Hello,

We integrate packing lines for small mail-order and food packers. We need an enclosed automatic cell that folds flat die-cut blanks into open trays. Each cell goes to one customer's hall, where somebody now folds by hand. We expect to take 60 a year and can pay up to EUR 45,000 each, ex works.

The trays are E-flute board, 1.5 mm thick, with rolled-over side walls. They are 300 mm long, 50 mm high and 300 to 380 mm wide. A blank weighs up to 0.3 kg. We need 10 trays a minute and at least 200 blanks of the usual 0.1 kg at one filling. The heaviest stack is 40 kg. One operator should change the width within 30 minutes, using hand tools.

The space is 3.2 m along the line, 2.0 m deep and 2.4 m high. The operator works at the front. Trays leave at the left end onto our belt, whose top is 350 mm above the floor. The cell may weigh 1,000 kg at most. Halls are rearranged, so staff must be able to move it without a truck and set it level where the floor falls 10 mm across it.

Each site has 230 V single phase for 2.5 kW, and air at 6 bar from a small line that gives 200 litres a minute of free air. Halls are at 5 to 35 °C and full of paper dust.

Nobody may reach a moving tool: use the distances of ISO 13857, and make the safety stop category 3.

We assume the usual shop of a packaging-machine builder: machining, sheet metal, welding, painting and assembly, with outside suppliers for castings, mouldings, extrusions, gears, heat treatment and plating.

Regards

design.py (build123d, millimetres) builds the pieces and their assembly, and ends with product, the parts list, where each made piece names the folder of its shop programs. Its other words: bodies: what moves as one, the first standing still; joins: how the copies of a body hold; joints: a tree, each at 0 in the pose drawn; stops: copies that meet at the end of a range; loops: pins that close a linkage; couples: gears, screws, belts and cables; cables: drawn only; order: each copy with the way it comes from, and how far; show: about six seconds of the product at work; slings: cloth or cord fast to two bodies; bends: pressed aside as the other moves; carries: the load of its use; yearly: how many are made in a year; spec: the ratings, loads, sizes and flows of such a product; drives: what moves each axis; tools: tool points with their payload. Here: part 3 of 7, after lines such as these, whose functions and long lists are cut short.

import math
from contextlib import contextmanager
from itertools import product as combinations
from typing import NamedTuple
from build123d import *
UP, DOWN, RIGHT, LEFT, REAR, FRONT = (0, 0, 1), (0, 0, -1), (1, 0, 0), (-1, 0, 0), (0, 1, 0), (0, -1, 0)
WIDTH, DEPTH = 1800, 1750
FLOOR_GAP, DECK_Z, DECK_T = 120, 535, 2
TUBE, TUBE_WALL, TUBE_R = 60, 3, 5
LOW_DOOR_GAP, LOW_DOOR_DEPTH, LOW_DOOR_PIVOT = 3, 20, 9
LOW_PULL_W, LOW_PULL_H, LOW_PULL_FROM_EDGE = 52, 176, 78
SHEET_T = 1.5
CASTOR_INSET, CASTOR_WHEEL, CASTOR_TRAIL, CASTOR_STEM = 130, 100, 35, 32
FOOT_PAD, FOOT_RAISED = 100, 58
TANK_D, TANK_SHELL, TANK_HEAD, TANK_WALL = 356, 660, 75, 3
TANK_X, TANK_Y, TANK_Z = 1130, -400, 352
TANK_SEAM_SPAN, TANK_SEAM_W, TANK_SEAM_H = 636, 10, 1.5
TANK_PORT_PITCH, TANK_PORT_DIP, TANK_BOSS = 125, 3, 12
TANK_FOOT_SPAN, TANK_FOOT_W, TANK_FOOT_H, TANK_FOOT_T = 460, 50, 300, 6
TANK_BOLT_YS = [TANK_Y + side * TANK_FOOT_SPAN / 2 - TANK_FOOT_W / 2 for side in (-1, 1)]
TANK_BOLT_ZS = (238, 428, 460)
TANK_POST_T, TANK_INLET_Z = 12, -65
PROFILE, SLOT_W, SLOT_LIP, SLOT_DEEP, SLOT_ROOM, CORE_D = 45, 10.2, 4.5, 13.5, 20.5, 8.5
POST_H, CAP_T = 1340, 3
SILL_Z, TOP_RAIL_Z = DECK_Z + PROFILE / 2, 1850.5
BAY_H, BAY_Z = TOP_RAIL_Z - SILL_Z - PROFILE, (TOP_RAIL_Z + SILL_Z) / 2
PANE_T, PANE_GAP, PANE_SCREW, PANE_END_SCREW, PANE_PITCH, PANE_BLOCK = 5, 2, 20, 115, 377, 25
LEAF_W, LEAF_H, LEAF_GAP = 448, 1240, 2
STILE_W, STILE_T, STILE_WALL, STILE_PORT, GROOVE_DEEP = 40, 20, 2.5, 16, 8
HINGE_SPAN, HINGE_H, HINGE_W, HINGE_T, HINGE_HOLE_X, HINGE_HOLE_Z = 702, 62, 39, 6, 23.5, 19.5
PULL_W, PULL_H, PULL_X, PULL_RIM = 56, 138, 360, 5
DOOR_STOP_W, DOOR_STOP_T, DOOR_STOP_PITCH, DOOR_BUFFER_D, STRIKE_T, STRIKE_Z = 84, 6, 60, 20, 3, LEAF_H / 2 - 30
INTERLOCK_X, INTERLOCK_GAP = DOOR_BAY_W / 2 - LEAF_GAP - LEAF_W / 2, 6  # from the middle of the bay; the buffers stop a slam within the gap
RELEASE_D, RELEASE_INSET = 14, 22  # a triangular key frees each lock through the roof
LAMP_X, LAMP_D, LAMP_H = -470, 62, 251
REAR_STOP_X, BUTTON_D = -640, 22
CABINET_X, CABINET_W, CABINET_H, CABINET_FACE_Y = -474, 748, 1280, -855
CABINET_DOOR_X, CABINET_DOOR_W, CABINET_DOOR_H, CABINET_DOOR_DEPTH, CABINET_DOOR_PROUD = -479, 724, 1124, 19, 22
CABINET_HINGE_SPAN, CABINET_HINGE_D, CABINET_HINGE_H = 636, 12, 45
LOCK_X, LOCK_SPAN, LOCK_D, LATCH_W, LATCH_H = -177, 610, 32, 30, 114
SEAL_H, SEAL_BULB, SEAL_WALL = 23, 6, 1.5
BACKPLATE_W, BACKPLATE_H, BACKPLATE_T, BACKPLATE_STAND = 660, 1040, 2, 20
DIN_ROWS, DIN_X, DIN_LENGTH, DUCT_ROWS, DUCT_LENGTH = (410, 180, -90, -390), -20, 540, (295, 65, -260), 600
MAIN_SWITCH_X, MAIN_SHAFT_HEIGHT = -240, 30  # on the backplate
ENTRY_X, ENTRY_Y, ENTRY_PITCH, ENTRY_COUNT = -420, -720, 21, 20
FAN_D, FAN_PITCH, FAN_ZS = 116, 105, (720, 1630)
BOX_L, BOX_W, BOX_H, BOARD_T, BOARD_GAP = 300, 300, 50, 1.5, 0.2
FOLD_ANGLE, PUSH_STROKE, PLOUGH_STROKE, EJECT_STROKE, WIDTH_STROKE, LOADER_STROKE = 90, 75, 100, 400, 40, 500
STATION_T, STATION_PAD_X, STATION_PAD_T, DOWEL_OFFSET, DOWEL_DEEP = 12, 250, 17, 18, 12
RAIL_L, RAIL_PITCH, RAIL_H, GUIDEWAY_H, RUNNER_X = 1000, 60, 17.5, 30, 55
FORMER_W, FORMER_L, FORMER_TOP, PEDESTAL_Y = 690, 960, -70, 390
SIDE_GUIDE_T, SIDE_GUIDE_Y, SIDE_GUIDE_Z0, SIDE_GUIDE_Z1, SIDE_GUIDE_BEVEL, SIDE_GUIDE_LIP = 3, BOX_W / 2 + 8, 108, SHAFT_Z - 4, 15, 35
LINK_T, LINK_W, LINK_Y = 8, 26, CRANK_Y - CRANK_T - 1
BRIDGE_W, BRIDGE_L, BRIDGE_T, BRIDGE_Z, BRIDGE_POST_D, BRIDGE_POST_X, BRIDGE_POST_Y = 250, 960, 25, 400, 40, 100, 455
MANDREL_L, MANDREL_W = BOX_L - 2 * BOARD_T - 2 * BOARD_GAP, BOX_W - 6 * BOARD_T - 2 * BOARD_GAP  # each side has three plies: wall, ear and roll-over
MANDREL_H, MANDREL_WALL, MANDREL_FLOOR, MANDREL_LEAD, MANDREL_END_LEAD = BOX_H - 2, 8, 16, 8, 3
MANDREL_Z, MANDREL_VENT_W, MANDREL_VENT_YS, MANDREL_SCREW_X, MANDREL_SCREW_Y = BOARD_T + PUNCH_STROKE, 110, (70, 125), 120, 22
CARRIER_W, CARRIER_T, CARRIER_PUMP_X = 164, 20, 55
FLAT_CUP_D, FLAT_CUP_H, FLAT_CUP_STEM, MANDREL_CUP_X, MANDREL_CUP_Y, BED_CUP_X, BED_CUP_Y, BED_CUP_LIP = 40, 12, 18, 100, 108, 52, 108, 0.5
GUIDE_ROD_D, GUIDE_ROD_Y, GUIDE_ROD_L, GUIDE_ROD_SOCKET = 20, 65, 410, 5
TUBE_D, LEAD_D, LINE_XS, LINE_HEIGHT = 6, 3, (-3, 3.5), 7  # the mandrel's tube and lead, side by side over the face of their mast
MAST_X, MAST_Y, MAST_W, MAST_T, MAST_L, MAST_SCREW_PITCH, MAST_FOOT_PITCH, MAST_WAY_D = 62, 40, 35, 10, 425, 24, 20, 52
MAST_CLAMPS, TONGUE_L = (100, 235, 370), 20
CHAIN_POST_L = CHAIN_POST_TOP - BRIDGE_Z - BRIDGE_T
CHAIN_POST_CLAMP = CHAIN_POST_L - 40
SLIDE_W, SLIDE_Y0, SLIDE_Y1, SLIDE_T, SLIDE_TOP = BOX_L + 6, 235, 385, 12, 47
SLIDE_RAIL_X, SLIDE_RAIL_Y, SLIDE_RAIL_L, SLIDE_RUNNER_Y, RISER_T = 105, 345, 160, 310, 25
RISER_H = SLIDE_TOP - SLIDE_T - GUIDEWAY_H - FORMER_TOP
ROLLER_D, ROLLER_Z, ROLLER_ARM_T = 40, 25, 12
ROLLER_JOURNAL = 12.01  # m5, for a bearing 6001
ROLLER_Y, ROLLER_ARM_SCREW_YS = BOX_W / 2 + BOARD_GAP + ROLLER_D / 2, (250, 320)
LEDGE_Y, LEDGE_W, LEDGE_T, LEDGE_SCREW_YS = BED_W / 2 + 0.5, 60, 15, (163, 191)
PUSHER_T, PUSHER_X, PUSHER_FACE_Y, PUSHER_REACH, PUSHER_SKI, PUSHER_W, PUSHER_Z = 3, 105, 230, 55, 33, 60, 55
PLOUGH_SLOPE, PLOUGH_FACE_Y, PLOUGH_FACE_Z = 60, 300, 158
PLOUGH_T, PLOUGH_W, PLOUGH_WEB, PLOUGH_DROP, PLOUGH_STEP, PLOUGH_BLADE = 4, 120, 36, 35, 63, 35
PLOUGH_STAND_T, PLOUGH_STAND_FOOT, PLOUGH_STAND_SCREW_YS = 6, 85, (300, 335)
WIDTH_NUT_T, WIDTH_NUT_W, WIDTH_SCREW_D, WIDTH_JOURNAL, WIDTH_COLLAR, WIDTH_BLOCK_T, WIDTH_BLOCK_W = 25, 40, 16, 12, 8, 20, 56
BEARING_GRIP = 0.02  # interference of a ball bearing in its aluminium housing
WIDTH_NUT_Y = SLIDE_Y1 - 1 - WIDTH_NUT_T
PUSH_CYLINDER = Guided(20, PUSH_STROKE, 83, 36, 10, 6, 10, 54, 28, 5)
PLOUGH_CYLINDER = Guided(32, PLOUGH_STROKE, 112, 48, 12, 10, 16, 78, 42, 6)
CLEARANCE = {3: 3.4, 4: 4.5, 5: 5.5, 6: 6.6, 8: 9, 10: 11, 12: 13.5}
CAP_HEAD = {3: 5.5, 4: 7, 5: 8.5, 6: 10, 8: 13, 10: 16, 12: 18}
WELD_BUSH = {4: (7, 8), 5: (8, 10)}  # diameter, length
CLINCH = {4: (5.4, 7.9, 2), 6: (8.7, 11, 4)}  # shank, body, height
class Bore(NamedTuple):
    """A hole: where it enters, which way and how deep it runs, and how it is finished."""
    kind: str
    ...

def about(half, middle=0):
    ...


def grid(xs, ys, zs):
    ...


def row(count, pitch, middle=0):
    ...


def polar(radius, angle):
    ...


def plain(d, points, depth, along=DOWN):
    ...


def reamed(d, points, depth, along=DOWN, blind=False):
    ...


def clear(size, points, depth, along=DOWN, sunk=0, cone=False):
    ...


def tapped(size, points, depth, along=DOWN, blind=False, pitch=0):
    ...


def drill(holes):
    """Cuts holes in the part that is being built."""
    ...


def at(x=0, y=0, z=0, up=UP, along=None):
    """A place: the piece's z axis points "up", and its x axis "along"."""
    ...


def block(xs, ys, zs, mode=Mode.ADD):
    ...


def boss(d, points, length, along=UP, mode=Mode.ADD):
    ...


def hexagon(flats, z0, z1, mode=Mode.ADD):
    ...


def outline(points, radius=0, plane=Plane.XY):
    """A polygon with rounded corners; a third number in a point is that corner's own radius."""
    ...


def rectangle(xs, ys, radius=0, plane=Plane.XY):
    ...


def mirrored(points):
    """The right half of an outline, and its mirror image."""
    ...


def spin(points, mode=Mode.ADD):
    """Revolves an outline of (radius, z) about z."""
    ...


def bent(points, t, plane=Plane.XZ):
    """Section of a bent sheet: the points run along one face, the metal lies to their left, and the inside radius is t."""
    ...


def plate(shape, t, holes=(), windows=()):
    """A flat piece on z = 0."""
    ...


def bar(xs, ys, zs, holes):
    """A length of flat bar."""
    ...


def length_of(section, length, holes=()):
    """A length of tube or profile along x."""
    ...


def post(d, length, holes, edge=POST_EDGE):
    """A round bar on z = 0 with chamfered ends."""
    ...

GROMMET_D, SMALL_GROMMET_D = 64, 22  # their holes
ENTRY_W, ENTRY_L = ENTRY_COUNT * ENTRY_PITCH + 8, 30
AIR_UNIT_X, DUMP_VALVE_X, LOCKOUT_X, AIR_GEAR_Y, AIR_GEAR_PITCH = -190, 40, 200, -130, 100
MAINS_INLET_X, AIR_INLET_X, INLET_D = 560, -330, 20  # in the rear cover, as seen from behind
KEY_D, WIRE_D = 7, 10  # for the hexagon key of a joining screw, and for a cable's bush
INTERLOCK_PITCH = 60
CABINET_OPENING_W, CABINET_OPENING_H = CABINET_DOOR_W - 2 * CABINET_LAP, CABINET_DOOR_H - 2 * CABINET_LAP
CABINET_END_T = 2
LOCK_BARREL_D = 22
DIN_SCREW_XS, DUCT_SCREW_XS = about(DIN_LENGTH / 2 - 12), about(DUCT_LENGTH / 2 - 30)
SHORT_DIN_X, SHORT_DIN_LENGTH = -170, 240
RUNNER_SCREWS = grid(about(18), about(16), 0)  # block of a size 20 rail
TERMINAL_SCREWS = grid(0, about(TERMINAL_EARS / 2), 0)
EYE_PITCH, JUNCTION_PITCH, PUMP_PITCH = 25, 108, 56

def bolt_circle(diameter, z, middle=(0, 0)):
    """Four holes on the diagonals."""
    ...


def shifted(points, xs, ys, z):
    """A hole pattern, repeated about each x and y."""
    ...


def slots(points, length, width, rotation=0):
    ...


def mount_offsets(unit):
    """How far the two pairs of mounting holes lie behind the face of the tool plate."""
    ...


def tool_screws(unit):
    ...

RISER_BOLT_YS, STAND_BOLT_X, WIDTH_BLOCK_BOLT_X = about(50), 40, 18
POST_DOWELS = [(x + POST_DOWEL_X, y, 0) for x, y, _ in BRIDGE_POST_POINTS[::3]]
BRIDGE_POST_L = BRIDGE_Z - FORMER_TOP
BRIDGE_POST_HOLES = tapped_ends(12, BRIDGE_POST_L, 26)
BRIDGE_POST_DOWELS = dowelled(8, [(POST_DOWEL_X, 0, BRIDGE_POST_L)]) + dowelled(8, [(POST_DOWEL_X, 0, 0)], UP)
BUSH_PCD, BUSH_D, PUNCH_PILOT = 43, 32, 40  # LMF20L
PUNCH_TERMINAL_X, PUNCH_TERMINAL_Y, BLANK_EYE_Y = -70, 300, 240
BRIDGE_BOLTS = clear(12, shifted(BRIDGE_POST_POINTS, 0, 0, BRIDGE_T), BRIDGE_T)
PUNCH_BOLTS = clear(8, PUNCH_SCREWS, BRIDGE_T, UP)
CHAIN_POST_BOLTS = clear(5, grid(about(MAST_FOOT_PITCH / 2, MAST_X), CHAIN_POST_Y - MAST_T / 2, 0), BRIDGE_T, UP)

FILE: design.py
BRIDGE_HOLES = (BRIDGE_BOLTS + PUNCH_BOLTS + plain(PUNCH_PILOT + 0.1, [(0, 0, BRIDGE_T)], BRIDGE_T) + reamed(BUSH_D, grid(0, about(GUIDE_ROD_Y), BRIDGE_T), BRIDGE_T)
                + reamed(8.02, shifted(POST_DOWELS, 0, 0, BRIDGE_T), BRIDGE_T)
                + plain(MAST_WAY_D, [(MAST_X, MAST_Y + MAST_T / 2 - LINE_HEIGHT, BRIDGE_T)], BRIDGE_T) + CHAIN_POST_BOLTS  # the mast and its clamps pass with 5 to spare
                + tapped(5, [p for y in about(GUIDE_ROD_Y) for p in bolt_circle(BUSH_PCD, BRIDGE_T, (0, y))], 14, blind=True)
                + tapped(5, shifted(TERMINAL_SCREWS, PUNCH_TERMINAL_X, PUNCH_TERMINAL_Y, BRIDGE_T), 14, blind=True)
                + tapped(3, grid(-BRIDGE_W / 2, about(EYE_PITCH / 2, BLANK_EYE_Y), 18), 9, RIGHT, blind=True))
MANDREL_CUPS, MANDREL_CUP_Z = grid(about(MANDREL_CUP_X), MANDREL_CUP_Y, 0), FLAT_CUP_H - BOARD_T
MANDREL_SCREWS = grid(about(MANDREL_SCREW_X), MANDREL_SCREW_Y, 0)
MANDREL_CUP_HOLES = plain(FLAT_CUP_D + 4, MANDREL_CUPS, MANDREL_CUP_Z, UP) + plain(10.5, MANDREL_CUPS, MANDREL_FLOOR, UP)
MANDREL_TAPS = tapped(8, MANDREL_SCREWS, MANDREL_FLOOR, UP)
CARRIER_BOLTS = clear(8, grid(0, about(GUIDE_ROD_Y), 0), CARRIER_T - GUIDE_ROD_SOCKET, UP, sunk=8.5)
MAST_BOLTS = clear(5, grid(about(MAST_FOOT_PITCH / 2, MAST_X), MAST_Y + MAST_T / 2, 0), CARRIER_T, UP, sunk=5.5)
CARRIER_HOLES = (CARRIER_BOLTS + MAST_BOLTS + reamed(GUIDE_ROD_D, grid(0, about(GUIDE_ROD_Y), CARRIER_T), GUIDE_ROD_SOCKET) + tapped(16, [(0, 0, CARRIER_T)], CARRIER_T, pitch=1.5)
                 + tapped(4, grid(CARRIER_PUMP_X, about(PUMP_PITCH / 2), CARRIER_T), 10, blind=True))
GUIDE_ROD_HOLES = tapped(8, [(0, 0, 0)], 22, UP, blind=True)


def make_bridge_post():
    return post(BRIDGE_POST_D, BRIDGE_POST_L, BRIDGE_POST_HOLES + BRIDGE_POST_DOWELS)


def make_bridge():
    return plate(rectangle(about(BRIDGE_W / 2), about(BRIDGE_L / 2), 15), BRIDGE_T, BRIDGE_HOLES)


def mandrel_outline():
    return rectangle(about(MANDREL_L / 2), (0.5, MANDREL_W / 2), 3)


def mandrel_pocket():
    """Open toward the other half; the carrier lies between its end walls."""
    return rectangle(about(MANDREL_L / 2 - MANDREL_WALL), (-30, MANDREL_W / 2 - MANDREL_WALL), 15, Plane.XY.offset(MANDREL_FLOOR))


def make_mandrel():
    """One half. Its cups carry the blank, its bevels find their way back into the box, and its rim backs the roll-over crease."""
    l, w = MANDREL_L / 2, MANDREL_W / 2
    with BuildPart() as part:
        extrude(mandrel_outline(), MANDREL_H)
        extrude(mandrel_pocket(), MANDREL_H, mode=Mode.SUBTRACT)
        extrude(rectangle(about(MANDREL_VENT_W / 2), MANDREL_VENT_YS, 15), MANDREL_FLOOR, mode=Mode.SUBTRACT)  # lets air under it as it leaves the box
        extrude(outline([(w - MANDREL_LEAD, 0), (w, 0), (w, MANDREL_LEAD)], plane=Plane.YZ), l, both=True, mode=Mode.SUBTRACT)
        for side in (-1, 1):
            bevel = outline([(side * (l - MANDREL_END_LEAD), 0), (side * l, 0), (side * l, MANDREL_END_LEAD)], plane=Plane.XZ)
            extrude(bevel, w, both=True, mode=Mode.SUBTRACT)
        drill(MANDREL_CUP_HOLES + MANDREL_TAPS)
    return part.part


def make_mandrel_carrier():
    """Its slots let each half of the mandrel out with the width of the box."""
    ways = slots(grid(about(MANDREL_SCREW_X), about(MANDREL_SCREW_Y + WIDTH_STROKE / 2), 0), WIDTH_STROKE, CLEARANCE[8], 90)
    return plate(rectangle(about(MANDREL_L / 2 - MANDREL_WALL - 0.05), about(CARRIER_W / 2), 6), CARRIER_T, CARRIER_HOLES, [ways])


def mast_holes(length, clamps):
    """Its foot is at x = 0; the clamps and the chain's tongue lie on its top face."""
    return (tapped(5, grid(0, about(MAST_FOOT_PITCH / 2), MAST_T / 2), 14, RIGHT, blind=True)
            + tapped(4, grid([*clamps, length - TONGUE_L / 2], about(MAST_SCREW_PITCH / 2), MAST_T), MAST_T))


LINE_MAST_HOLES, CHAIN_POST_HOLES = mast_holes(MAST_L, MAST_CLAMPS), mast_holes(CHAIN_POST_L, [CHAIN_POST_CLAMP])


def make_line_mast():
    """Rides on the carrier, and takes the mandrel's tube and lead up through the bridge to their drag chain."""
    return bar((0, MAST_L), about(MAST_W / 2), (0, MAST_T), LINE_MAST_HOLES)


def make_chain_post():
    return bar((0, CHAIN_POST_L), about(MAST_W / 2), (0, MAST_T), CHAIN_POST_HOLES)


def make_guide_rod():
    return post(GUIDE_ROD_D, GUIDE_ROD_L, GUIDE_ROD_HOLES)


SLIDE_RAIL_SCREW_XS = row(3, RAIL_PITCH)
RISER_HOLES = tapped(5, grid(SLIDE_RAIL_SCREW_XS, 0, RISER_H), 14, blind=True) + tapped(8, grid(RISER_BOLT_YS, 0, 0), 18, UP, blind=True)
SLIDE_RUNNER_BOLTS = clear(5, shifted([(y, x, z) for x, y, z in RUNNER_SCREWS], about(SLIDE_RAIL_X), SLIDE_RUNNER_Y, SLIDE_T), SLIDE_T, sunk=5.5)
WIDTH_NUT_SCREW_X = 13
WIDTH_NUT_BOLTS = clear(5, grid(about(WIDTH_NUT_SCREW_X), WIDTH_NUT_Y + WIDTH_NUT_T / 2, SLIDE_T), SLIDE_T, sunk=5.5)
PLOUGH_STAND_POINTS = grid(about(40), PLOUGH_STAND_SCREW_YS, 0)
PLOUGH_STAND_BOLTS = clear(6, PLOUGH_STAND_POINTS, SLIDE_T, UP)
SLIDE_TABLE_HOLES = (SLIDE_RUNNER_BOLTS + WIDTH_NUT_BOLTS + PLOUGH_STAND_BOLTS
                     + tapped(5, shifted(grid(about(PUSH_CYLINDER.hole_pitch / 2), mount_offsets(PUSH_CYLINDER), 0), about(PUSHER_X), PUSHER_FACE_Y, SLIDE_T), SLIDE_T)
                     + [h for way in (LEFT, RIGHT) for h in tapped(6, grid(-way[0] * SLIDE_W / 2, ROLLER_ARM_SCREW_YS, SLIDE_T / 2), 16, way, blind=True)])
WIDTH_NUT_H = SLIDE_TOP - SLIDE_T

WIDTH_NUT_HOLES = (tapped(WIDTH_SCREW_D, [(0, WIDTH_NUT_T, 0)], WIDTH_NUT_T, FRONT)
                   + tapped(5, grid(about(WIDTH_NUT_SCREW_X), WIDTH_NUT_T / 2, WIDTH_NUT_H), 12, blind=True))
WIDTH_BLOCK_H = 22
WIDTH_BLOCK_HOLES = (reamed(14, [(0, WIDTH_BLOCK_T, 0)], WIDTH_BLOCK_T, FRONT) + tapped(6, [(0, WIDTH_BLOCK_T - 5, WIDTH_BLOCK_H)], WIDTH_BLOCK_H - 6)
                     + tapped(8, grid(about(WIDTH_BLOCK_BOLT_X), WIDTH_BLOCK_T / 2, FORMER_TOP), 18, UP, blind=True))
WIDTH_THREAD_L, WIDTH_JOURNAL_L = WIDTH_NUT_T + WIDTH_STROKE, WIDTH_BLOCK_T + 22
WIDTH_SCREW_HOLES = tapped(6, [(0, 0, 0)], 14, UP, blind=True)
ROLLER_BEARING_D, ROLLER_BEARING_W = 28, 8  # bearing 6001
ROLLER_ARM_BOLTS = clear(6, grid(ROLLER_ARM_SCREW_YS, SLIDE_TOP - SLIDE_T / 2, 0) + grid(LEDGE_SCREW_YS, -LEDGE_T / 2, 0), ROLLER_ARM_T, UP)
LEDGE_HOLES = [h for way in (LEFT, RIGHT) for h in tapped(6, grid(-way[0] * SLIDE_W / 2, LEDGE_SCREW_YS, -LEDGE_T / 2), 16, way, blind=True)]
SIDE_GUIDE_SEAT, SIDE_GUIDE_SCREW_Y = SIDE_GUIDE_Z1 - SIDE_GUIDE_T, SIDE_GUIDE_LIP - 8
SIDE_GUIDE_HOLES = clear(5, grid(about((SLIDE_W + ROLLER_ARM_T) / 2), SIDE_GUIDE_SCREW_Y, SIDE_GUIDE_T), SIDE_GUIDE_T)


def make_rail_riser():
    return bar(about(SLIDE_RAIL_L / 2), about(RISER_T / 2), (0, RISER_H), RISER_HOLES)


def make_slide_table():
    return bar(about(SLIDE_W / 2), (SLIDE_Y0, SLIDE_Y1), (0, SLIDE_T), SLIDE_TABLE_HOLES)


def make_ledge():
    """The anvil under the side wall: level with the bed, it goes out with the slide, and takes the push of plough and mandrel."""
    return bar(about(SLIDE_W / 2), (LEDGE_Y, LEDGE_Y + LEDGE_W), (-LEDGE_T, 0), LEDGE_HOLES)


def make_width_nut():
    return bar(about(WIDTH_NUT_W / 2), (0, WIDTH_NUT_T), (-15, WIDTH_NUT_H), WIDTH_NUT_HOLES)


def make_width_block():
    return bar(about(WIDTH_BLOCK_W / 2), (0, WIDTH_BLOCK_T), (FORMER_TOP, WIDTH_BLOCK_H), WIDTH_BLOCK_HOLES)


WIDTH_JOURNAL_R, WIDTH_SCREW_L = WIDTH_JOURNAL / 2 - 0.02, WIDTH_THREAD_L + WIDTH_COLLAR + WIDTH_JOURNAL_L
WIDTH_SCREW_PROFILE = [  # radius and z: thread, journal
    (WIDTH_SCREW_D / 2 - 1.5, 0), (WIDTH_SCREW_D / 2, 1.5), (WIDTH_SCREW_D / 2, WIDTH_THREAD_L),
    (WIDTH_JOURNAL_R, WIDTH_THREAD_L), (WIDTH_JOURNAL_R, WIDTH_SCREW_L - 0.5), (WIDTH_JOURNAL_R - 0.5, WIDTH_SCREW_L)]
ROLLER_HALF_PROFILE = [(ROLLER_D / 2, SLIDE_W / 2 - 3), (ROLLER_D / 2 - 1, SLIDE_W / 2 - 2), (8, SLIDE_W / 2 - 2), (8, SLIDE_W / 2),
                       (ROLLER_JOURNAL / 2, SLIDE_W / 2), (ROLLER_JOURNAL / 2, SLIDE_W / 2 + ROLLER_BEARING_W), (ROLLER_JOURNAL / 2 - 0.5, SLIDE_W / 2 + ROLLER_BEARING_W + 0.5)]
ROLLER_PROFILE = [(r, -z) for r, z in reversed(ROLLER_HALF_PROFILE)] + ROLLER_HALF_PROFILE


def turned(profile, holes=()):
    with BuildPart() as part:
        spin([(0, profile[0][1]), *profile, (0, profile[-1][1])])
        drill(holes)
    return part.part


def make_width_screw():
    return turned(WIDTH_SCREW_PROFILE, WIDTH_SCREW_HOLES)


def make_roller():
    return turned(ROLLER_PROFILE)


def roller_arm_holes(hand):
    """The bearing sits in the top face, which looks toward the roller."""
    seat = [(hand * ROLLER_Y, ROLLER_Z, ROLLER_ARM_T)]
    bolts = [h._replace(at=(hand * h.at[0], *h.at[1:])) for h in ROLLER_ARM_BOLTS]
    guide = tapped(5, [(hand * (SIDE_GUIDE_Y + SIDE_GUIDE_SCREW_Y), SIDE_GUIDE_SEAT, ROLLER_ARM_T / 2)], 12, FRONT, blind=True)
    return bolts + guide + plain(ROLLER_BEARING_D - 4, seat, ROLLER_ARM_T) + reamed(ROLLER_BEARING_D - BEARING_GRIP, seat, ROLLER_BEARING_W)


RIGHT_ROLLER_ARM_HOLES, LEFT_ROLLER_ARM_HOLES = roller_arm_holes(-1), roller_arm_holes(1)


def roller_arm(hand, holes):
    """Carries the roller, the ledge under it, and the side guide on its upright."""
    nose, tail, top = ROLLER_Y - 18, ROLLER_ARM_SCREW_YS[1] + 12, SLIDE_TOP + 4
    face, back, bevel = SIDE_GUIDE_Y + SIDE_GUIDE_T, SIDE_GUIDE_Y + SIDE_GUIDE_LIP, SIDE_GUIDE_BEVEL + 1
    points = [(nose, -LEDGE_T - 2, 5), (LEDGE_Y + LEDGE_W + 5, -LEDGE_T - 2, 20), (tail, SLIDE_TOP - SLIDE_T - 6, 5), (tail, top, 5), (back, top, 15),
              (back, SIDE_GUIDE_SEAT, 2), (face + bevel, SIDE_GUIDE_SEAT, 2), (face, SIDE_GUIDE_SEAT - bevel, 2), (face, top + 20, 15), (nose, top - 10, 15)]
    return plate(outline([(hand * x, y, r) for x, y, r in points]), ROLLER_ARM_T, holes)


def make_side_guide():
    """Raises the side wall above the plough and the pushers, and leads it down to the roller; its lip lies on z = 0."""
    path = [(SIDE_GUIDE_LIP, SIDE_GUIDE_T), (SIDE_GUIDE_BEVEL, SIDE_GUIDE_T), (0, SIDE_GUIDE_T - SIDE_GUIDE_BEVEL), (0, SIDE_GUIDE_Z0 - SIDE_GUIDE_SEAT)]
    with BuildPart() as part:
        extrude(bent(path, SIDE_GUIDE_T, Plane.YZ), SLIDE_W / 2 + ROLLER_ARM_T, both=True)
        drill(SIDE_GUIDE_HOLES)
    return part.part


def make_left_roller_arm():
    return roller_arm(1, LEFT_ROLLER_ARM_HOLES)


def make_right_roller_arm():
    return roller_arm(-1, RIGHT_ROLLER_ARM_HOLES)


PUSHER_AXIS_Z = SLIDE_TOP + PUSH_CYLINDER.thick / 2
PUSHER_HOLES = clear(5, [(x, -PUSHER_T, PUSHER_AXIS_Z + y - PUSHER_Z) for x, y, _ in tool_screws(PUSH_CYLINDER) if y > 0], PUSHER_T, REAR)
PUSHER_KEY_HOLES = plain(11, [(x, PUSHER_SKI - PUSHER_REACH - (z - 1), z - 1) for x, _, z in [h.at for h in PUSHER_HOLES]], PUSHER_T, (0, *polar(1, 45)))


def make_pusher():
    """The ski meets the roll-over panel well above its crease, and the sole irons it flat; the key reaches the screws through the ski."""
    with BuildPart() as part:
        extrude(bent([(-PUSHER_REACH, PUSHER_SKI), (PUSHER_SKI - PUSHER_REACH, 0), (0, 0), (0, 27)], PUSHER_T, Plane.YZ), PUSHER_W / 2, both=True)
        fillet(part.edges().filter_by(lambda e: e.length < PUSHER_T + 0.1).group_by(Axis.Y)[0], 8)
        drill(PUSHER_HOLES + PUSHER_KEY_HOLES)
    return part.part


PLOUGH_HOLES = clear(6, shifted(tool_screws(PLOUGH_CYLINDER), 0, 0, PLOUGH_T), PLOUGH_T)
PLOUGH_WAY = Vector(0, *polar(-1, PLOUGH_SLOPE))  # down and inward
PLOUGH_OUT = Vector(0, *polar(1, PLOUGH_SLOPE - 90))  # square to that, outward
PLOUGH_FACE = Vector(0, PLOUGH_FACE_Y, PLOUGH_FACE_Z)
PLOUGH_SEAT = PLOUGH_FACE + PLOUGH_OUT * (PLOUGH_CYLINDER.thick / 2) - Vector(0, 0, SLIDE_TOP)  # on the stand's sloping face
PLOUGH_STAND_HOLES = (tapped(6, PLOUGH_STAND_POINTS, PLOUGH_STAND_T, UP)
                      + tapped(6, [tuple(PLOUGH_SEAT - PLOUGH_WAY * back + Vector(x, 0, 0)) for back in mount_offsets(PLOUGH_CYLINDER)
                                   for x in about(PLOUGH_CYLINDER.hole_pitch / 2)], PLOUGH_STAND_T, tuple(PLOUGH_OUT)))


def make_plough():
    """The web lies on the cylinder's tool plate; a level step carries the blade in over the side wall."""
    run, rise = polar(PLOUGH_STEP, 90 - PLOUGH_SLOPE)
    knee = (-PLOUGH_WEB - run, PLOUGH_DROP + rise)
    path = [(knee[0], knee[1] + PLOUGH_BLADE), knee, (-PLOUGH_WEB, PLOUGH_DROP), (-PLOUGH_WEB, 0), (PLOUGH_CYLINDER.thick / 2, 0)]
    with BuildPart() as part:
        extrude(bent(path, PLOUGH_T, Plane.YZ), PLOUGH_W / 2, both=True)
        fillet(part.edges().filter_by(Axis.Y).group_by(Axis.Z)[-1], 10)
        drill(PLOUGH_HOLES)
    return part.part


def make_plough_stand():
    heel = PLOUGH_SEAT + PLOUGH_WAY * (PLOUGH_SEAT.Z / -PLOUGH_WAY.Z)
    top = PLOUGH_SEAT - PLOUGH_WAY * (mount_offsets(PLOUGH_CYLINDER)[1] + 13)
    with BuildPart() as part:
        section = bent([(top.Y, top.Z), (heel.Y, 0), (heel.Y + PLOUGH_STAND_FOOT, 0)], PLOUGH_STAND_T, Plane.YZ)
        extrude(section, PLOUGH_CYLINDER.width / 2, both=True)
        drill(PLOUGH_STAND_HOLES)
    return part.part


# ================================================================ standard parts: a screw bears on z = 0 and points down
BUTTON_HEAD = {5: (9.5, 2.75), 10: (17.5, 5.5)}
NUT = {6: (10, 5.2), 10: (16, 8.4), 16: (24, 14.8)}
NYLOC_H, WASHER = {6: 7, 10: 11.4}, {4: (4.3, 9, 0.8), 6: (6.4, 12, 1.6), 8: (8.4, 16, 1.6)}
KEY = {3: 2.5, 4: 3, 5: 4, 6: 5, 8: 6, 10: 8, 12: 10}


def shank(size, length):
    tip = 0.12 * size
    return [(0, -length), (size / 2 - tip, -length), (size / 2, tip - length)]


def make_cap_screw(size, length):
    with BuildPart() as part:
        spin([*shank(size, length), (size / 2, 0), (CAP_HEAD[size] / 2, 0), (CAP_HEAD[size] / 2, size), (0, size)])
        hexagon(KEY[size], 0.45 * size, size, Mode.SUBTRACT)
    return part.part


def make_button_screw(size, length):
    d, h = BUTTON_HEAD[size]
    with BuildPart() as part:
        spin([*shank(size, length), (size / 2, 0), (d / 2, 0), (d / 2, 0.15 * h), (0.4 * d, 0.6 * h), (0.22 * d, h), (0, h)])
        hexagon(0.6 * size, 0.35 * h, h, Mode.SUBTRACT)
    return part.part


def make_countersunk_screw(size, length):
    with BuildPart() as part:
        spin([*shank(size, length), (size / 2, -0.62 * size), (1.12 * size, 0), (0, 0)])
        hexagon(0.65 * size, -0.4 * size, 0, Mode.SUBTRACT)
    return part.part


def make_set_screw(size, length):
    with BuildPart() as part:
        spin([*shank(size, length), (size / 2, 0), (0, 0)])
        hexagon(size / 2, -0.4 * length, 0, Mode.SUBTRACT)
    return part.part


def nut(size, flats, height):
    with BuildPart() as part:
        hexagon(flats, 0, height)
        boss(size, [(0, 0, 0)], height, mode=Mode.SUBTRACT)
    return part.part


def make_nut(size):
    return nut(size, *NUT[size])


def make_nyloc_nut(size):
    flats, height = NUT[size]
    with BuildPart() as part:
        hexagon(flats, 0, height)
        boss(0.9 * flats, [(0, 0, 0)], NYLOC_H[size])
        Hole(size / 2)
    return part.part


def make_clinch_nut(size):
    shank_d, d, height = CLINCH[size]
    with BuildPart() as part:
        spin([(size / 2, -0.9), (shank_d / 2, -0.9), (shank_d / 2, 0), (d / 2, 0), (d / 2, height), (size / 2, height)])
    return part.part


def make_cup_nut():
    return nut(10, 16, 5)


def ring(bore, d, z0, z1):
    with BuildPart() as part:
        spin([(bore / 2, z0), (d / 2, z0), (d / 2, z1), (bore / 2, z1)])
    return part.part


def make_washer(size):
    bore, d, t = WASHER[size]
    return ring(bore, d, 0, t)


def make_weld_bush(size):
    d, length = WELD_BUSH[size]
    return ring(size, d, -length, 0)


def shoulder_screw(d, length, size, thread):
    """ISO 7379."""
    with BuildPart() as part:
        spin([*shank(size, length + thread), (size / 2, -length), (d / 2 - 0.02, -length), (d / 2 - 0.02, 0), (0.8 * d, 0), (0.8 * d, 0.7 * d), (0, 0.7 * d)])
        hexagon(d / 2, 0.3 * d, 0.7 * d, Mode.SUBTRACT)
    return part.part


DOOR_PIVOT, CRANK_PIN, CYLINDER_PIN = (6, 5, 5, 9.5), (10, 10, 8, 13), (10, 16, 8, 13)


def make_door_pivot():
    return shoulder_screw(*DOOR_PIVOT)


def make_crank_pin():
    return shoulder_screw(*CRANK_PIN)


def make_cylinder_pin():
    return shoulder_screw(*CYLINDER_PIN)


def make_pivot_washer():
    return ring(6.2, 12, 0, LOW_DOOR_GAP)


def make_stop_washer():
    return ring(6.4, 24, 0, 2)


def make_thrust_collar():
    """Slit on one side, where its own screw draws it shut."""
    with BuildPart() as part:
        spin([(WIDTH_JOURNAL_R, 0), (14, 0), (14, WIDTH_COLLAR - 1), (WIDTH_JOURNAL_R, WIDTH_COLLAR - 1)])
        block((0, 14), about(0.6), (0, WIDTH_COLLAR), Mode.SUBTRACT)
    return part.part


def make_dowel():
    return post(8, 2 * DOWEL_DEEP, [], 0.6)


def make_small_dowel():
    return post(5, 2 * DOWEL_DEEP, [], 0.5)


def make_diamond_pin():
    """Its head is relieved along x, toward the round pin."""
    with BuildPart() as part:
        spin([(0, 0), (3.4, 0), (4, 0.6), (4, 2 * DOWEL_DEEP - 3), (2.5, 2 * DOWEL_DEEP), (0, 2 * DOWEL_DEEP)])
        for side in (-1, 1):
            relief = outline([(side * 1, 4), (side * 3, 0), (side * 1, -4), (side * 5, -4), (side * 5, 4)], plane=Plane.XY.offset(DOWEL_DEEP))
            extrude(relief, DOWEL_DEEP, mode=Mode.SUBTRACT)
    return part.part


def flanged_bush(bore, length):
    with BuildPart() as part:
        spin([(bore / 2, -1), (bore / 2 + 4, -1), (bore / 2 + 4, 0), (bore / 2 + 1, 0), (bore / 2 + 1, length), (bore / 2, length)])
    return part.part


def make_link_bush():
    return flanged_bush(10, LINK_T)


def make_screw_bush():
    return flanged_bush(WIDTH_JOURNAL, 11)


def make_roller_bearing_inner():
    return ring(12, 17.1, 0, 8)


def make_roller_bearing_outer():
    return ring(17.3, 28, 0, 8)


def make_lift_bearing_inner():
    return ring(15, 20.4, 0, 9)


def make_lift_bearing_outer():
    return ring(20.6, 32, 0, 9)


def hammer_head(plane):
    """Passes the slot's opening lengthwise, and locks behind its lips after a quarter turn."""
    with BuildSketch(plane.offset(-SLOT_LIP)) as head:
        Circle(9.5)
        Rectangle(9.6, 20, mode=Mode.INTERSECT)
    extrude(head.sketch, -5)


SLOT_NUT_HOLES = tapped(6, [(0, 0, -1.5)], 8)


def make_slot_nut():
    with BuildPart() as part:
        hammer_head(Plane.XY)
        boss(9.6, [(0, 0, -SLOT_LIP)], 3)
        drill(SLOT_NUT_HOLES)
    return part.part


# ================================================================ bought for base and guard
CASTOR_AXLE = (-CASTOR_TRAIL, 0, CASTOR_WHEEL / 2 - FLOOR_GAP)
CASTOR_TREAD = 46


def make_castor_head():
    with BuildPart() as part:
        hexagon(41, -5, 0)
        boss(64, [(0, 0, -5)], 7, DOWN)
        boss(16, [(0, 0, 0)], CASTOR_STEM)
    return part.part


def make_castor_fork():
    x, _, z = CASTOR_AXLE
    cheek = CASTOR_TREAD / 2 + 2
    with BuildPart() as part:
        extrude(outline([(32, -12.2), (32, -30, 10), (x + 8, z - 16, 14), (x - 18, z - 10, 14), (x - 14, -12.2)], plane=Plane.XZ), cheek + 6, both=True)
        block((-70, 50), about(cheek), (-18, -FLOOR_GAP), Mode.SUBTRACT)
        boss(12, [(x, -cheek - 6, z)], 2 * cheek + 12, REAR)
        for side in (-1, 1):
            boss(20, [(x, side * (cheek + 6), z)], 8, (0, side, 0))
    return part.part


def make_castor_wheel():
    with BuildPart() as part:
        Cylinder(CASTOR_WHEEL / 2, CASTOR_TREAD)
        fillet(part.edges().filter_by(GeomType.CIRCLE), 5)
        Hole(6.05)
    return part.part


FOOT_NECK, FOOT_LENGTH = 38, 150


def make_levelling_foot():
    with BuildPart() as part:
        spin([(0, 0), (FOOT_PAD / 2, 0), (FOOT_PAD / 2, 7, 3), (17, 27, 12), (15, FOOT_NECK), (8, FOOT_NECK), (8, FOOT_LENGTH), (0, FOOT_LENGTH)])
    return part.part


def barbs(half, length, t):
    """Two catches that spring out behind a panel."""
    for side in (-1, 1):
        extrude(outline([(side * (half - 0.5), -t), (side * (half + 0.7), -t), (side * (half - 0.5), -t - 5)], plane=Plane.XZ), length / 2, both=True)


def flush_pull(width, height, t, radius):
    w, h = width / 2 - PULL_RIM - 0.2, height / 2 - PULL_RIM - 0.2
    extrude(rectangle(about(width / 2), about(height / 2), 2), 2)
    extrude(rectangle(about(w), about(h), radius), -17)
    barbs(w, height / 3, t)
    extrude(rectangle(about(w - 1.5), about(h - 1.5), 3), -15.5, mode=Mode.SUBTRACT)


def make_lower_pull():
    with BuildPart() as part:
        flush_pull(LOW_PULL_W, LOW_PULL_H, SHEET_T, 1.5)
        with BuildSketch():
            SlotOverall(132, 24, rotation=90)
        extrude(amount=2, mode=Mode.SUBTRACT)
    return part.part


def make_door_pull():
    with BuildPart() as part:
        flush_pull(PULL_W, PULL_H, PANE_T, 4)
        extrude(rectangle(about(PULL_W / 2 - 9), about(PULL_H / 2 - 9), 3), 2, mode=Mode.SUBTRACT)
    return part.part


CATCH_HOLES = clear(4, grid(about(17), 0, -4), 4, UP)


def make_magnetic_catch():
    """Hangs from z = 0 and reaches under the door's flange to its skin."""
    with BuildPart() as part:
        block(about(23), about(7), (-4, 0))
        block(about(11), about(7), (-22, 0))
        block(about(11), (SHEET_T - TUBE / 2, 0), (-22, -8))
        drill(CATCH_HOLES)
    return part.part


def grommet(hole, wall):
    r, top = hole / 2, DECK_T + wall
    with BuildPart() as part:
        spin([(r - wall, -2), (r + 0.8, -2), (r + 0.8, 0), (r, 0), (r, DECK_T), (r + wall, DECK_T), (r + wall, top, 1), (r - wall, top, 1)])
    return part.part


def make_grommet():
    return grommet(GROMMET_D, 4)


def make_small_grommet():
    return grommet(SMALL_GROMMET_D, 2.5)


def make_cable_bush():  # drawn without its ribs
    r = WIRE_D / 2 + 0.02
    with BuildPart() as part:
        spin([(4.2, -34), (r - 0.4, -34), (r, -33), (r, 0), (7, 0), (7, 1), (4.2, 1)])
    return part.part


def make_inlet_gland():
    with BuildPart() as part:
        hexagon(24, 0, 6)
        boss(22, [(0, 0, 6)], 18)
        boss(INLET_D, [(0, 0, 0)], 10, DOWN)
        Hole(6.2)
    return part.part


def make_gland_nut():
    return nut(INLET_D, 26, 5)


def make_ring_terminal():
    with BuildPart() as part:
        boss(12, [(0, 0, 0)], 1)
        block((4, 24), about(3), (0, 1))
        block((12, 24), about(3), (0, 6))
        Hole(3.2)
    return part.part


STUD_FLANGE, STUD_L = 2, 14


CONTACT_WASHER = (6.4, 22, 2.5)  # bore, diameter, thickness


def make_contact_washer():  # drawn without its teeth
    """Bridges the slot under the guard's earth lug, and bites through the anodising on both lips."""
    return ring(*CONTACT_WASHER[:2], 0, CONTACT_WASHER[2])


def make_earth_stud():
    with BuildPart() as part:
        boss(14, [(0, 0, 0)], STUD_FLANGE)
        boss(6, [(0, 0, 0)], STUD_L)
    return part.part


def make_post_cap():  # its peg is drawn without its ribs
    with BuildPart() as part:
        extrude(rectangle(about(PROFILE / 2), about(PROFILE / 2), 3), CAP_T)
        boss(CORE_D + 0.04, [(0, 0, 0)], 10, DOWN)
    return part.part


PANE_BLOCK_HOLES = tapped(5, [(0, 0, 0)], 12)


def make_pane_block():
    """The pane lies on z = 0; the lug at +y locks in the slot."""
    with BuildPart() as part:
        block(about(PANE_BLOCK / 2), (-8, PANE_SCREW), (-PANE_BLOCK, 0))
        boss(9.6, [(0, PANE_SCREW, -PANE_BLOCK / 2)], SLOT_LIP, REAR)
        hammer_head(Plane(origin=(0, PANE_SCREW, -PANE_BLOCK / 2), x_dir=RIGHT, z_dir=FRONT))
        drill(PANE_BLOCK_HOLES)
    return part.part


POST_LEAF_HOLES, DOOR_LEAF_HOLES = [clear(6, grid(x, 0, about(HINGE_HOLE_Z)), HINGE_T, REAR, cone=True) for x in about(HINGE_HOLE_X)]
KNUCKLE_D, KNUCKLE_H = 11, 28


def hinge_leaf(side, knuckles, holes):
    extrude(outline([(side * 6.3, -HINGE_H / 2), (side * HINGE_W, -HINGE_H / 2, 4), (side * HINGE_W, HINGE_H / 2, 4), (side * 6.3, HINGE_H / 2)], plane=Plane.XZ), -HINGE_T)
    for z0, z1 in knuckles:
        boss(KNUCKLE_D, [(0, 0, z0)], z1 - z0)
        block((side * 2, side * 7), (0, 4.5), (z0, z1))
    drill(holes)


def make_hinge_post_leaf():
    with BuildPart() as part:
        hinge_leaf(-1, [(-HINGE_H / 2, -KNUCKLE_H / 2 - 0.1), (KNUCKLE_H / 2 + 0.1, HINGE_H / 2)], POST_LEAF_HOLES)
        Cylinder(2.5, HINGE_H - 2)
    return part.part


def make_hinge_door_leaf():
    with BuildPart() as part:
        hinge_leaf(1, [about(KNUCKLE_H / 2)], DOOR_LEAF_HOLES)
        Cylinder(2.55, HINGE_H, mode=Mode.SUBTRACT)
    return part.part


ACTUATOR_T, ACTUATOR_DROP = 14, STILE_PORT
ACTUATOR_HOLES = clear(4, grid(about(INTERLOCK_PITCH / 2), 0, ACTUATOR_T), ACTUATOR_T, sunk=4.5)
INTERLOCK_HOLES = clear(6, grid(about(25), 0, 10), 10)
INTERLOCK_DROP = TOP_RAIL_Z - BAY_Z - LEAF_H / 2 + ACTUATOR_DROP


DOOR_BUFFER_L = PROFILE - STILE_T - STRIKE_T
STRIKE_HOLES = clear(4, [(0, 0, STRIKE_T)], STRIKE_T, cone=True)


def make_door_buffer():
    r = DOOR_BUFFER_D / 2
    return turned([(3, -DOOR_STOP_T), (3, 0), (r, 0), (r, DOOR_BUFFER_L - 2), (r - 2, DOOR_BUFFER_L)])


def make_strike():
    with BuildPart() as part:
        boss(DOOR_BUFFER_D, [(0, 0, 0)], STRIKE_T)
        drill(STRIKE_HOLES)
    return part.part


def make_interlock_actuator():
    with BuildPart() as part:
        block(about(40), about(12), (0, ACTUATOR_T))
        spin([(0, 0), (3.5, 0), (3.5, ACTUATOR_T + 12), (5, ACTUATOR_T + 12), (5, ACTUATOR_T + 18), (2, ACTUATOR_T + 22), (0, ACTUATOR_T + 22)])  # the switch locks behind its head
        drill(ACTUATOR_HOLES)
    return part.part


def make_interlock_switch():
    face = STILE_T + ACTUATOR_T + INTERLOCK_GAP - PROFILE
    with BuildPart() as part:
        block(about(40), (-INTERLOCK_DROP - 12, 11), (0, 10))
        block(about(40), about(12, -INTERLOCK_DROP), (face, 35))
        boss(RELEASE_D + 2, [(0, -INTERLOCK_DROP, RELEASE_INSET)], INTERLOCK_DROP + 11, REAR)  # the auxiliary release
        with BuildSketch(Plane((0, 11, RELEASE_INSET), z_dir=FRONT)) as key:
            Circle(RELEASE_D / 2 - 1)
            RegularPolygon(4, 3, mode=Mode.SUBTRACT)
        extrude(key.sketch, 8, mode=Mode.SUBTRACT)
        extrude(Pos(Z=face) * slots([(0, -INTERLOCK_DROP)], 14, 16), 24, mode=Mode.SUBTRACT)  # the tongue comes in on an arc
        drill(INTERLOCK_HOLES)
    return part.part


def make_signal_lamp():
    """Folding foot, stem and lens."""
    r = LAMP_D / 2
    with BuildPart() as part:
        spin([(0, -10), (3, -10), (3, 0), (22, 0), (22, 8), (16, 10), (16, 62, 20), (13, 72), (13, 83), (21, 83, 4), (r, 112, 80), (r, 225, 150), (r - 4, LAMP_H, 6), (0, LAMP_H)])
        with Locations(at(0, 0, 27, FRONT)):
            Cylinder(23, 38)
    return part.part


TANK_PORT_WAY = Vector(polar(1, TANK_PORT_DIP)[0], 0, -polar(1, TANK_PORT_DIP)[1])
TANK_PORTS = [at(*(TANK_PORT_WAY * (TANK_D / 2 + TANK_BOSS) + Vector(0, y, 0)), TANK_PORT_WAY, (TANK_PORT_WAY.Z, 0, -TANK_PORT_WAY.X)) for y in row(4, TANK_PORT_PITCH)]
TANK_END_PORTS = [at(0, TANK_SHELL / 2 + round(TANK_HEAD * math.sqrt(1 - (2 * z / TANK_D) ** 2)) + TANK_BOSS, z, REAR, LEFT)
                  for z in (TANK_INLET_Z, 0, 75, -155)]  # inlet, gauge, relief valve, drain
PIPE_D, PIPE_PITCH, PIPE_DEEP = 21, 1.814, 12  # G1/2
TANK_TAPS = [Bore("tap", PIPE_D, tuple(port.position), tuple(-port.z_axis.direction), 26, pitch=PIPE_PITCH) for port in TANK_PORTS + TANK_END_PORTS]
TANK_FOOT_X = WIDTH / 2 - TANK_X
TANK_HOLES = clear(8, grid(TANK_FOOT_X + TANK_FOOT_T, [y - TANK_Y for y in TANK_BOLT_YS], [z - TANK_Z for z in TANK_BOLT_ZS]), TANK_FOOT_T, LEFT)


def vessel(wall, mode):
    r, half = TANK_D / 2 - wall, TANK_SHELL / 2
    with BuildSketch() as section:
        Rectangle(2 * r, 2 * half)
        with Locations((0, half), (0, -half)):
            Ellipse(r, TANK_HEAD - wall)
        split(bisect_by=Plane.YZ)
    revolve(section.sketch, Axis.Y, mode=mode)


def make_air_receiver():
    with BuildPart() as part:
        vessel(0, Mode.ADD)
        for y in about(TANK_SEAM_SPAN / 2):  # the girth welds of its heads
            with BuildSketch() as bead:
                with BuildLine():
                    toes = [(TANK_D / 2 - 0.5, toe) for toe in about(TANK_SEAM_W / 2, y)]
                    ThreePointArc(toes[0], (TANK_D / 2 + TANK_SEAM_H, y), toes[1])
                    Line(*toes)
                make_face()
            revolve(bead.sketch, Axis.Y)
        for y in about(TANK_FOOT_SPAN / 2):
            block((TANK_FOOT_X, TANK_FOOT_X + TANK_FOOT_T), (y - TANK_FOOT_W, y), about(TANK_FOOT_H / 2))
            block((TANK_FOOT_X, -60), (y, y + TANK_FOOT_T), about(TANK_FOOT_H / 2))
        for tap in TANK_TAPS:
            boss(32, [tap.at], 30, tap.along)
        vessel(TANK_WALL, Mode.SUBTRACT)
        drill(TANK_TAPS + TANK_HOLES)
    return part.part


ELBOW_RISE, ELBOW_LEG, HOSE_D, SUPPLY_D = 20, 32, 16, 12


def pipe_stub():
    boss(PIPE_D, [(0, 0, 0)], PIPE_DEEP, DOWN)
    hexagon(24, 0, 8)


def hose_fitting(hose):
    with BuildPart() as part:
        pipe_stub()
        boss(22, [(0, 0, 8)], ELBOW_RISE + 4)
        boss(hose + 4, [(0, 0, ELBOW_RISE)], ELBOW_LEG, RIGHT)
        boss(hose + 8, [(ELBOW_LEG - 16, 0, ELBOW_RISE)], 14, RIGHT)
        boss(12, [(0, 0, -PIPE_DEEP)], PIPE_DEEP + ELBOW_RISE + 7, mode=Mode.SUBTRACT)
        boss(0.7 * hose, [(0, 0, ELBOW_RISE)], ELBOW_LEG, RIGHT, Mode.SUBTRACT)
    return part.part


def make_hose_elbow():
    return hose_fitting(HOSE_D)


def make_inlet_elbow():
    return hose_fitting(SUPPLY_D)


def make_pressure_gauge():
    with BuildPart() as part:
        pipe_stub()
        boss(63, [(0, 0, 8)], 26)
    return part.part


def make_relief_valve():
    with BuildPart() as part:
        pipe_stub()
        spin([(0, 8), (10, 8), (10, 42), (3, 46), (3, 56), (0, 56)])
    return part.part


def make_drain_cock():
    with BuildPart() as part:
        pipe_stub()
        boss(22, [(0, 0, 8)], 26)
        boss(8, [(0, 0, 20)], 18, RIGHT)
        block((16, 22), about(18), (17, 23))
    return part.part


AIR_GEAR_HOLES = clear(6, grid(about(AIR_GEAR_PITCH / 2), 0, 4), 4)
AIR_PORT_Z, DUMP_PORT_XS = 35, row(4, 24)


def make_air_service_unit():
    with BuildPart() as part:
        block(about(60), about(12), (0, 4))
        block(about(40), about(25), (4, 62))
        boss(40, [(15, -25, AIR_PORT_Z)], 85, FRONT)  # filter bowl
        boss(34, [(15, 25, AIR_PORT_Z)], 55, REAR)  # regulator knob
        boss(22, [(-24, 25, AIR_PORT_Z)], 30, REAR)  # lockable valve
        boss(40, [(15, 0, 62)], 16)  # gauge
        boss(14, [(-24, -25, AIR_PORT_Z)], 14, FRONT)
        boss(18, [(40, 18, 50)], 3, RIGHT)
        drill(AIR_GEAR_HOLES)
    return part.part


def make_dump_valve():
    """Two valves in series; air enters at +x, and leaves by the distributor at +y."""
    with BuildPart() as part:
        block(about(60), about(12), (0, 4))
        block(about(40), about(20), (4, 62))
        block(about(50), (20, 45), (15, 55))
        boss(20, grid(DUMP_PORT_XS, 45, AIR_PORT_Z), 12, REAR)
        boss(24, [(40, 0, AIR_PORT_Z)], 4, RIGHT)
        for x in about(20):
            block(about(15, x), about(15), (62, 100))  # coils
        boss(30, [(0, -20, AIR_PORT_Z)], 60, FRONT)  # silencer
        drill(AIR_GEAR_HOLES)
    return part.part


def make_lockout_valve():
    """Takes the receiver's four hoses at -y; shut and padlocked, it vents all that lies behind it."""
    with BuildPart() as part:
        block(about(60), about(12), (0, 4))
        block(about(40), about(20), (4, 62))
        block(about(50), (-45, -20), (15, 55))
        boss(20, grid(DUMP_PORT_XS, -45, AIR_PORT_Z), 12, FRONT)
        boss(24, [(-40, 0, AIR_PORT_Z)], 4, LEFT)
        boss(24, [(0, 20, AIR_PORT_Z)], 45, REAR)  # silencer
        boss(44, [(0, 0, 62)], 8)
        block(about(30), about(5), (70, 92))  # knob, with the padlock's eye
        drill(AIR_GEAR_HOLES + plain(8, [(20, 5, 82)], 10, FRONT))
    return part.part


# ================================================================ bought for the cabinet and the console
CABINET_HINGE_CLEAR = CABINET_HINGE_D / 2 + 5
CABINET_HINGE_X, CABINET_HINGE_Y = CABINET_DOOR_X - CABINET_DOOR_W / 2 + 12, CABINET_FACE_Y - CABINET_DOOR_PROUD - CABINET_HINGE_CLEAR


CABINET_PIN_D, CABINET_PIN_L, CABINET_PIN_FLOAT = 7, 17, 0.3  # a sunk screw and washer on the pin keep the door from lifting off
CABINET_PIN_HOLES = tapped(4, [(0, 0, CABINET_PIN_L)], 12, blind=True)


def make_cabinet_hinge_pin():
    half, wall, face = CABINET_HINGE_H / 2, CABINET_X - CABINET_W / 2 - CABINET_HINGE_X, CABINET_FACE_Y - CABINET_HINGE_Y
    with BuildPart() as part:
        boss(CABINET_HINGE_D, [(0, 0, -half)], half)
        boss(CABINET_PIN_D, [(0, 0, 0)], CABINET_PIN_L)
        block((wall - 5, 0), (-CABINET_HINGE_CLEAR, -1), (-half, 0))
        block((wall - 5, wall - 2.5), (-1, face + 20), (-half, 0))
        block((wall - 2.5, wall), (face + 3, face + 20), (-half, 0))
        drill(CABINET_PIN_HOLES)
    return part.part


def make_cabinet_hinge_socket():
    half = CABINET_HINGE_H / 2
    with BuildPart() as part:
        boss(CABINET_HINGE_D, [(0, 0, 0)], half)
        block((-3, 7), (2, CABINET_HINGE_CLEAR), (0, half))
        boss(CABINET_PIN_D + 0.1, [(0, 0, 0)], half, mode=Mode.SUBTRACT)
        boss(WASHER[4][1] + 0.5, [(0, 0, CABINET_PIN_L - CABINET_PIN_FLOAT)], half, mode=Mode.SUBTRACT)
    return part.part


LOCK_GRIP, LOCK_CAM = CABINET_DOOR_PROUD + SHEET_T, 40


def lock_barrel():
    boss(LOCK_BARREL_D, [(0, 0, 0)], LOCK_GRIP - 0.5, DOWN)
    Hole(7.05)


def make_lock_barrel():
    with BuildPart() as part:
        spin([(0, 0), (LOCK_D / 2, 0), (LOCK_D / 2, 2), (LOCK_D / 2 - 5, 6), (0, 6)])
        lock_barrel()
    return part.part


def make_latch_case():
    with BuildPart() as part:
        extrude(rectangle(about(LATCH_W / 2), about(LATCH_H / 2), 5), 5)
        block(about(9), (-18, LATCH_H / 2 - 8), (3, 5), Mode.SUBTRACT)
        lock_barrel()
    return part.part


def lock_spindle(face):
    boss(14, [(0, 0, face)], face + LOCK_GRIP, DOWN)
    block(about(4), about(4), (-LOCK_GRIP - 3, -LOCK_GRIP))


def make_lock_cam():
    """Its ramps draw the door in against the seal."""
    with BuildPart() as part:
        extrude(rectangle((-10, LOCK_CAM), about(9), 6), 3)
        extrude(rectangle(about(4), about(4)), 3, mode=Mode.SUBTRACT)
        for side in (-1, 1):
            ramp = outline([(side * 2, 3), (side * 9, 0.5), (side * 9, 3)], plane=Plane.YZ.offset(12))
            extrude(ramp, LOCK_CAM, mode=Mode.SUBTRACT)
    return part.part


def make_latch_cam():
    return make_lock_cam()


def make_lock_plug():
    with BuildPart() as part:
        lock_spindle(5)
        block(about(1), about(4.5), (-3, 5), Mode.SUBTRACT)
    return part.part


def make_latch_lever():
    with BuildPart() as part:
        lock_spindle(5.2)
        extrude(rectangle(about(8.5), (-17, LATCH_H / 2 - 9), 3, Plane.XY.offset(5.2)), 2.5)
    return part.part


def make_latch_button():
    with BuildPart() as part:
        extrude(rectangle(about(8.5), about(9), 3), 2)
    return part.part


def make_lock_nut():
    return nut(LOCK_BARREL_D, 27, 5)

def make_door_seal():
    """A hollow bulb on a solid foot, at its free height: the shut door squeezes it by 2.5."""
    def band(outer, inner, z):
        level = Plane.XY.offset(z)
        return (rectangle(about(CABINET_OPENING_W / 2 + outer), about(CABINET_OPENING_H / 2 + outer), outer + 5, level)
                - rectangle(about(CABINET_OPENING_W / 2 + inner), about(CABINET_OPENING_H / 2 + inner), inner + 5, level))

    middle = (CABINET_DOOR_PROUD - SHEET_T) / 2
    bulb = middle + SEAL_H / 2 - SEAL_WALL - SEAL_BULB / 2
    with BuildPart() as part:
        extrude(band(20, 8, middle), SEAL_H / 2, both=True)
        extrude(band(20 - SEAL_WALL, 8 + SEAL_WALL, bulb), SEAL_BULB / 2, both=True, mode=Mode.SUBTRACT)
        drill(plain(3, [(0, CABINET_OPENING_H / 2 + 8, bulb)], 2 * SEAL_WALL, REAR))  # vent
    return part.part


STANDOFF_HOLES = tapped(8, [(0, 0, BACKPLATE_STAND)], BACKPLATE_STAND)


def make_weld_standoff():
    return turned([(14, 0), (14, 3), (9, 3), (9, BACKPLATE_STAND)], STANDOFF_HOLES)


def make_entry_plate():
    with BuildPart() as part:
        block(about(ENTRY_L / 2 + 8), about(ENTRY_W / 2 + 8), (0, 6))
        block(about(ENTRY_L / 2 - 0.2), about(ENTRY_W / 2 - 1), (-8, 0))
        barbs(ENTRY_L / 2 - 0.2, ENTRY_W / 2, CABINET_END_T)
        block(about(ENTRY_L / 2 - 1.7), about(ENTRY_W / 2 - 3), (-8, 0), Mode.SUBTRACT)
        drill(plain(13, grid(0, row(ENTRY_COUNT, ENTRY_PITCH), 6), 6))
    return part.part


FAN_HOLES = tapped(4, grid(about(FAN_PITCH / 2), about(FAN_PITCH / 2), 0), 10, UP)


def fan_frame(depth):
    extrude(rectangle(about(60), about(60), 6), depth)
    boss(FAN_D, [(0, 0, 4)], depth, mode=Mode.SUBTRACT)
    with GridLocations(0, 10, 1, 9):
        Box(70, 6, 20, mode=Mode.SUBTRACT)
    drill(FAN_HOLES)


def make_filter_fan():
    with BuildPart() as part:
        fan_frame(38)
        boss(44, [(0, 0, 4)], 30)
        with Locations((0, 0, 20)), PolarLocations(37, 7):
            Box(36, 1.5, 26, rotation=(35, 0, 0))
    return part.part


def make_outlet_filter():
    with BuildPart() as part:
        fan_frame(14)
    return part.part


DIN_W, DIN_H = 35, 7.5  # top-hat rail TH 35
DIN_HOLES, SHORT_DIN_HOLES = [clear(4, grid(about(length / 2 - 12), 0, 1), 1) for length in (DIN_LENGTH, SHORT_DIN_LENGTH)]
DUCT_W, DUCT_H, DUCT_PITCH = 40, 60, 20
DUCT_HOLES = clear(4, grid(DUCT_SCREW_XS, 0, 2), 2)


def din_rail(length, holes):
    return length_of(outline(mirrored([(13.5, 0), (13.5, DIN_H - 1), (DIN_W / 2, DIN_H - 1), (DIN_W / 2, DIN_H), (12.5, DIN_H), (12.5, 1)])), length, holes)


def make_din_rail():
    return din_rail(DIN_LENGTH, DIN_HOLES)


def make_short_din_rail():
    return din_rail(SHORT_DIN_LENGTH, SHORT_DIN_HOLES)


def make_wiring_duct():
    with BuildPart() as part:
        block(about(DUCT_LENGTH / 2), about(DUCT_W / 2), (0, DUCT_H))
        block(about(DUCT_LENGTH / 2), about(DUCT_W / 2 - 2), (2, DUCT_H), Mode.SUBTRACT)
        with Locations(*grid(row(DUCT_LENGTH // DUCT_PITCH - 1, DUCT_PITCH), 0, DUCT_H)):
            Box(12, DUCT_W, 2 * DUCT_H - 20, mode=Mode.SUBTRACT)
        drill(DUCT_HOLES)
    return part.part


DIN_UNITS = {  # width, height, depth, poles
    "Main switch": (54, 85, 72, 2), "Circuit breaker": (36, 85, 72, 2), "Power supply": (63, 125, 113, 4), "PLC": (180, 90, 83, 20),
    "Input module": (90, 90, 83, 10), "Safety relay": (45, 100, 115, 6), "Contactor": (45, 80, 86, 4), "Circuit protector": (54, 90, 90, 8),
    "Terminal strip": (416, 70, 62, 80), "Mains terminals": (64, 70, 52, 8)}


def din_unit(piece, holes=()):
    """A case that clips on the rail, with a row of screw terminals above and below its nose."""
    width, height, depth, poles = DIN_UNITS[piece]
    shoulder = min(depth, 52)
    with BuildPart() as part:
        block(about(width / 2), about(height / 2), (4, shoulder))
        block(about(width / 2), about(height / 2 - 14), (shoulder, depth + 4))
        block(about(width / 2), about(DIN_W / 2), (4, DIN_H), Mode.SUBTRACT)
        drill(plain(4.5, grid(row(poles, width / poles), about(height / 2 - 7), shoulder), 5) + list(holes))
    return part.part


MAIN_SWITCH_SIDE, MAIN_PLATE_T = -DIN_UNITS["Main switch"][0] / 2, 8
MAIN_SHAFT_L = CABINET_DOOR_X + MAIN_SWITCH_X + MAIN_SWITCH_SIDE + 15 + WIDTH / 2 - (PROFILE - PANE_BLOCK) / 2 + PANE_T


def make_main_switch():
    return din_unit("Main switch", plain(9, [(MAIN_SWITCH_SIDE, 0, MAIN_SHAFT_HEIGHT)], 20, RIGHT))


def make_main_switch_plate():
    with BuildPart() as part:
        extrude(rectangle(about(32), about(32), 6), MAIN_PLATE_T)
        boss(BUTTON_D, [(0, 0, 0)], BUTTON_THREAD, DOWN)
        Hole(7.05)
    return part.part
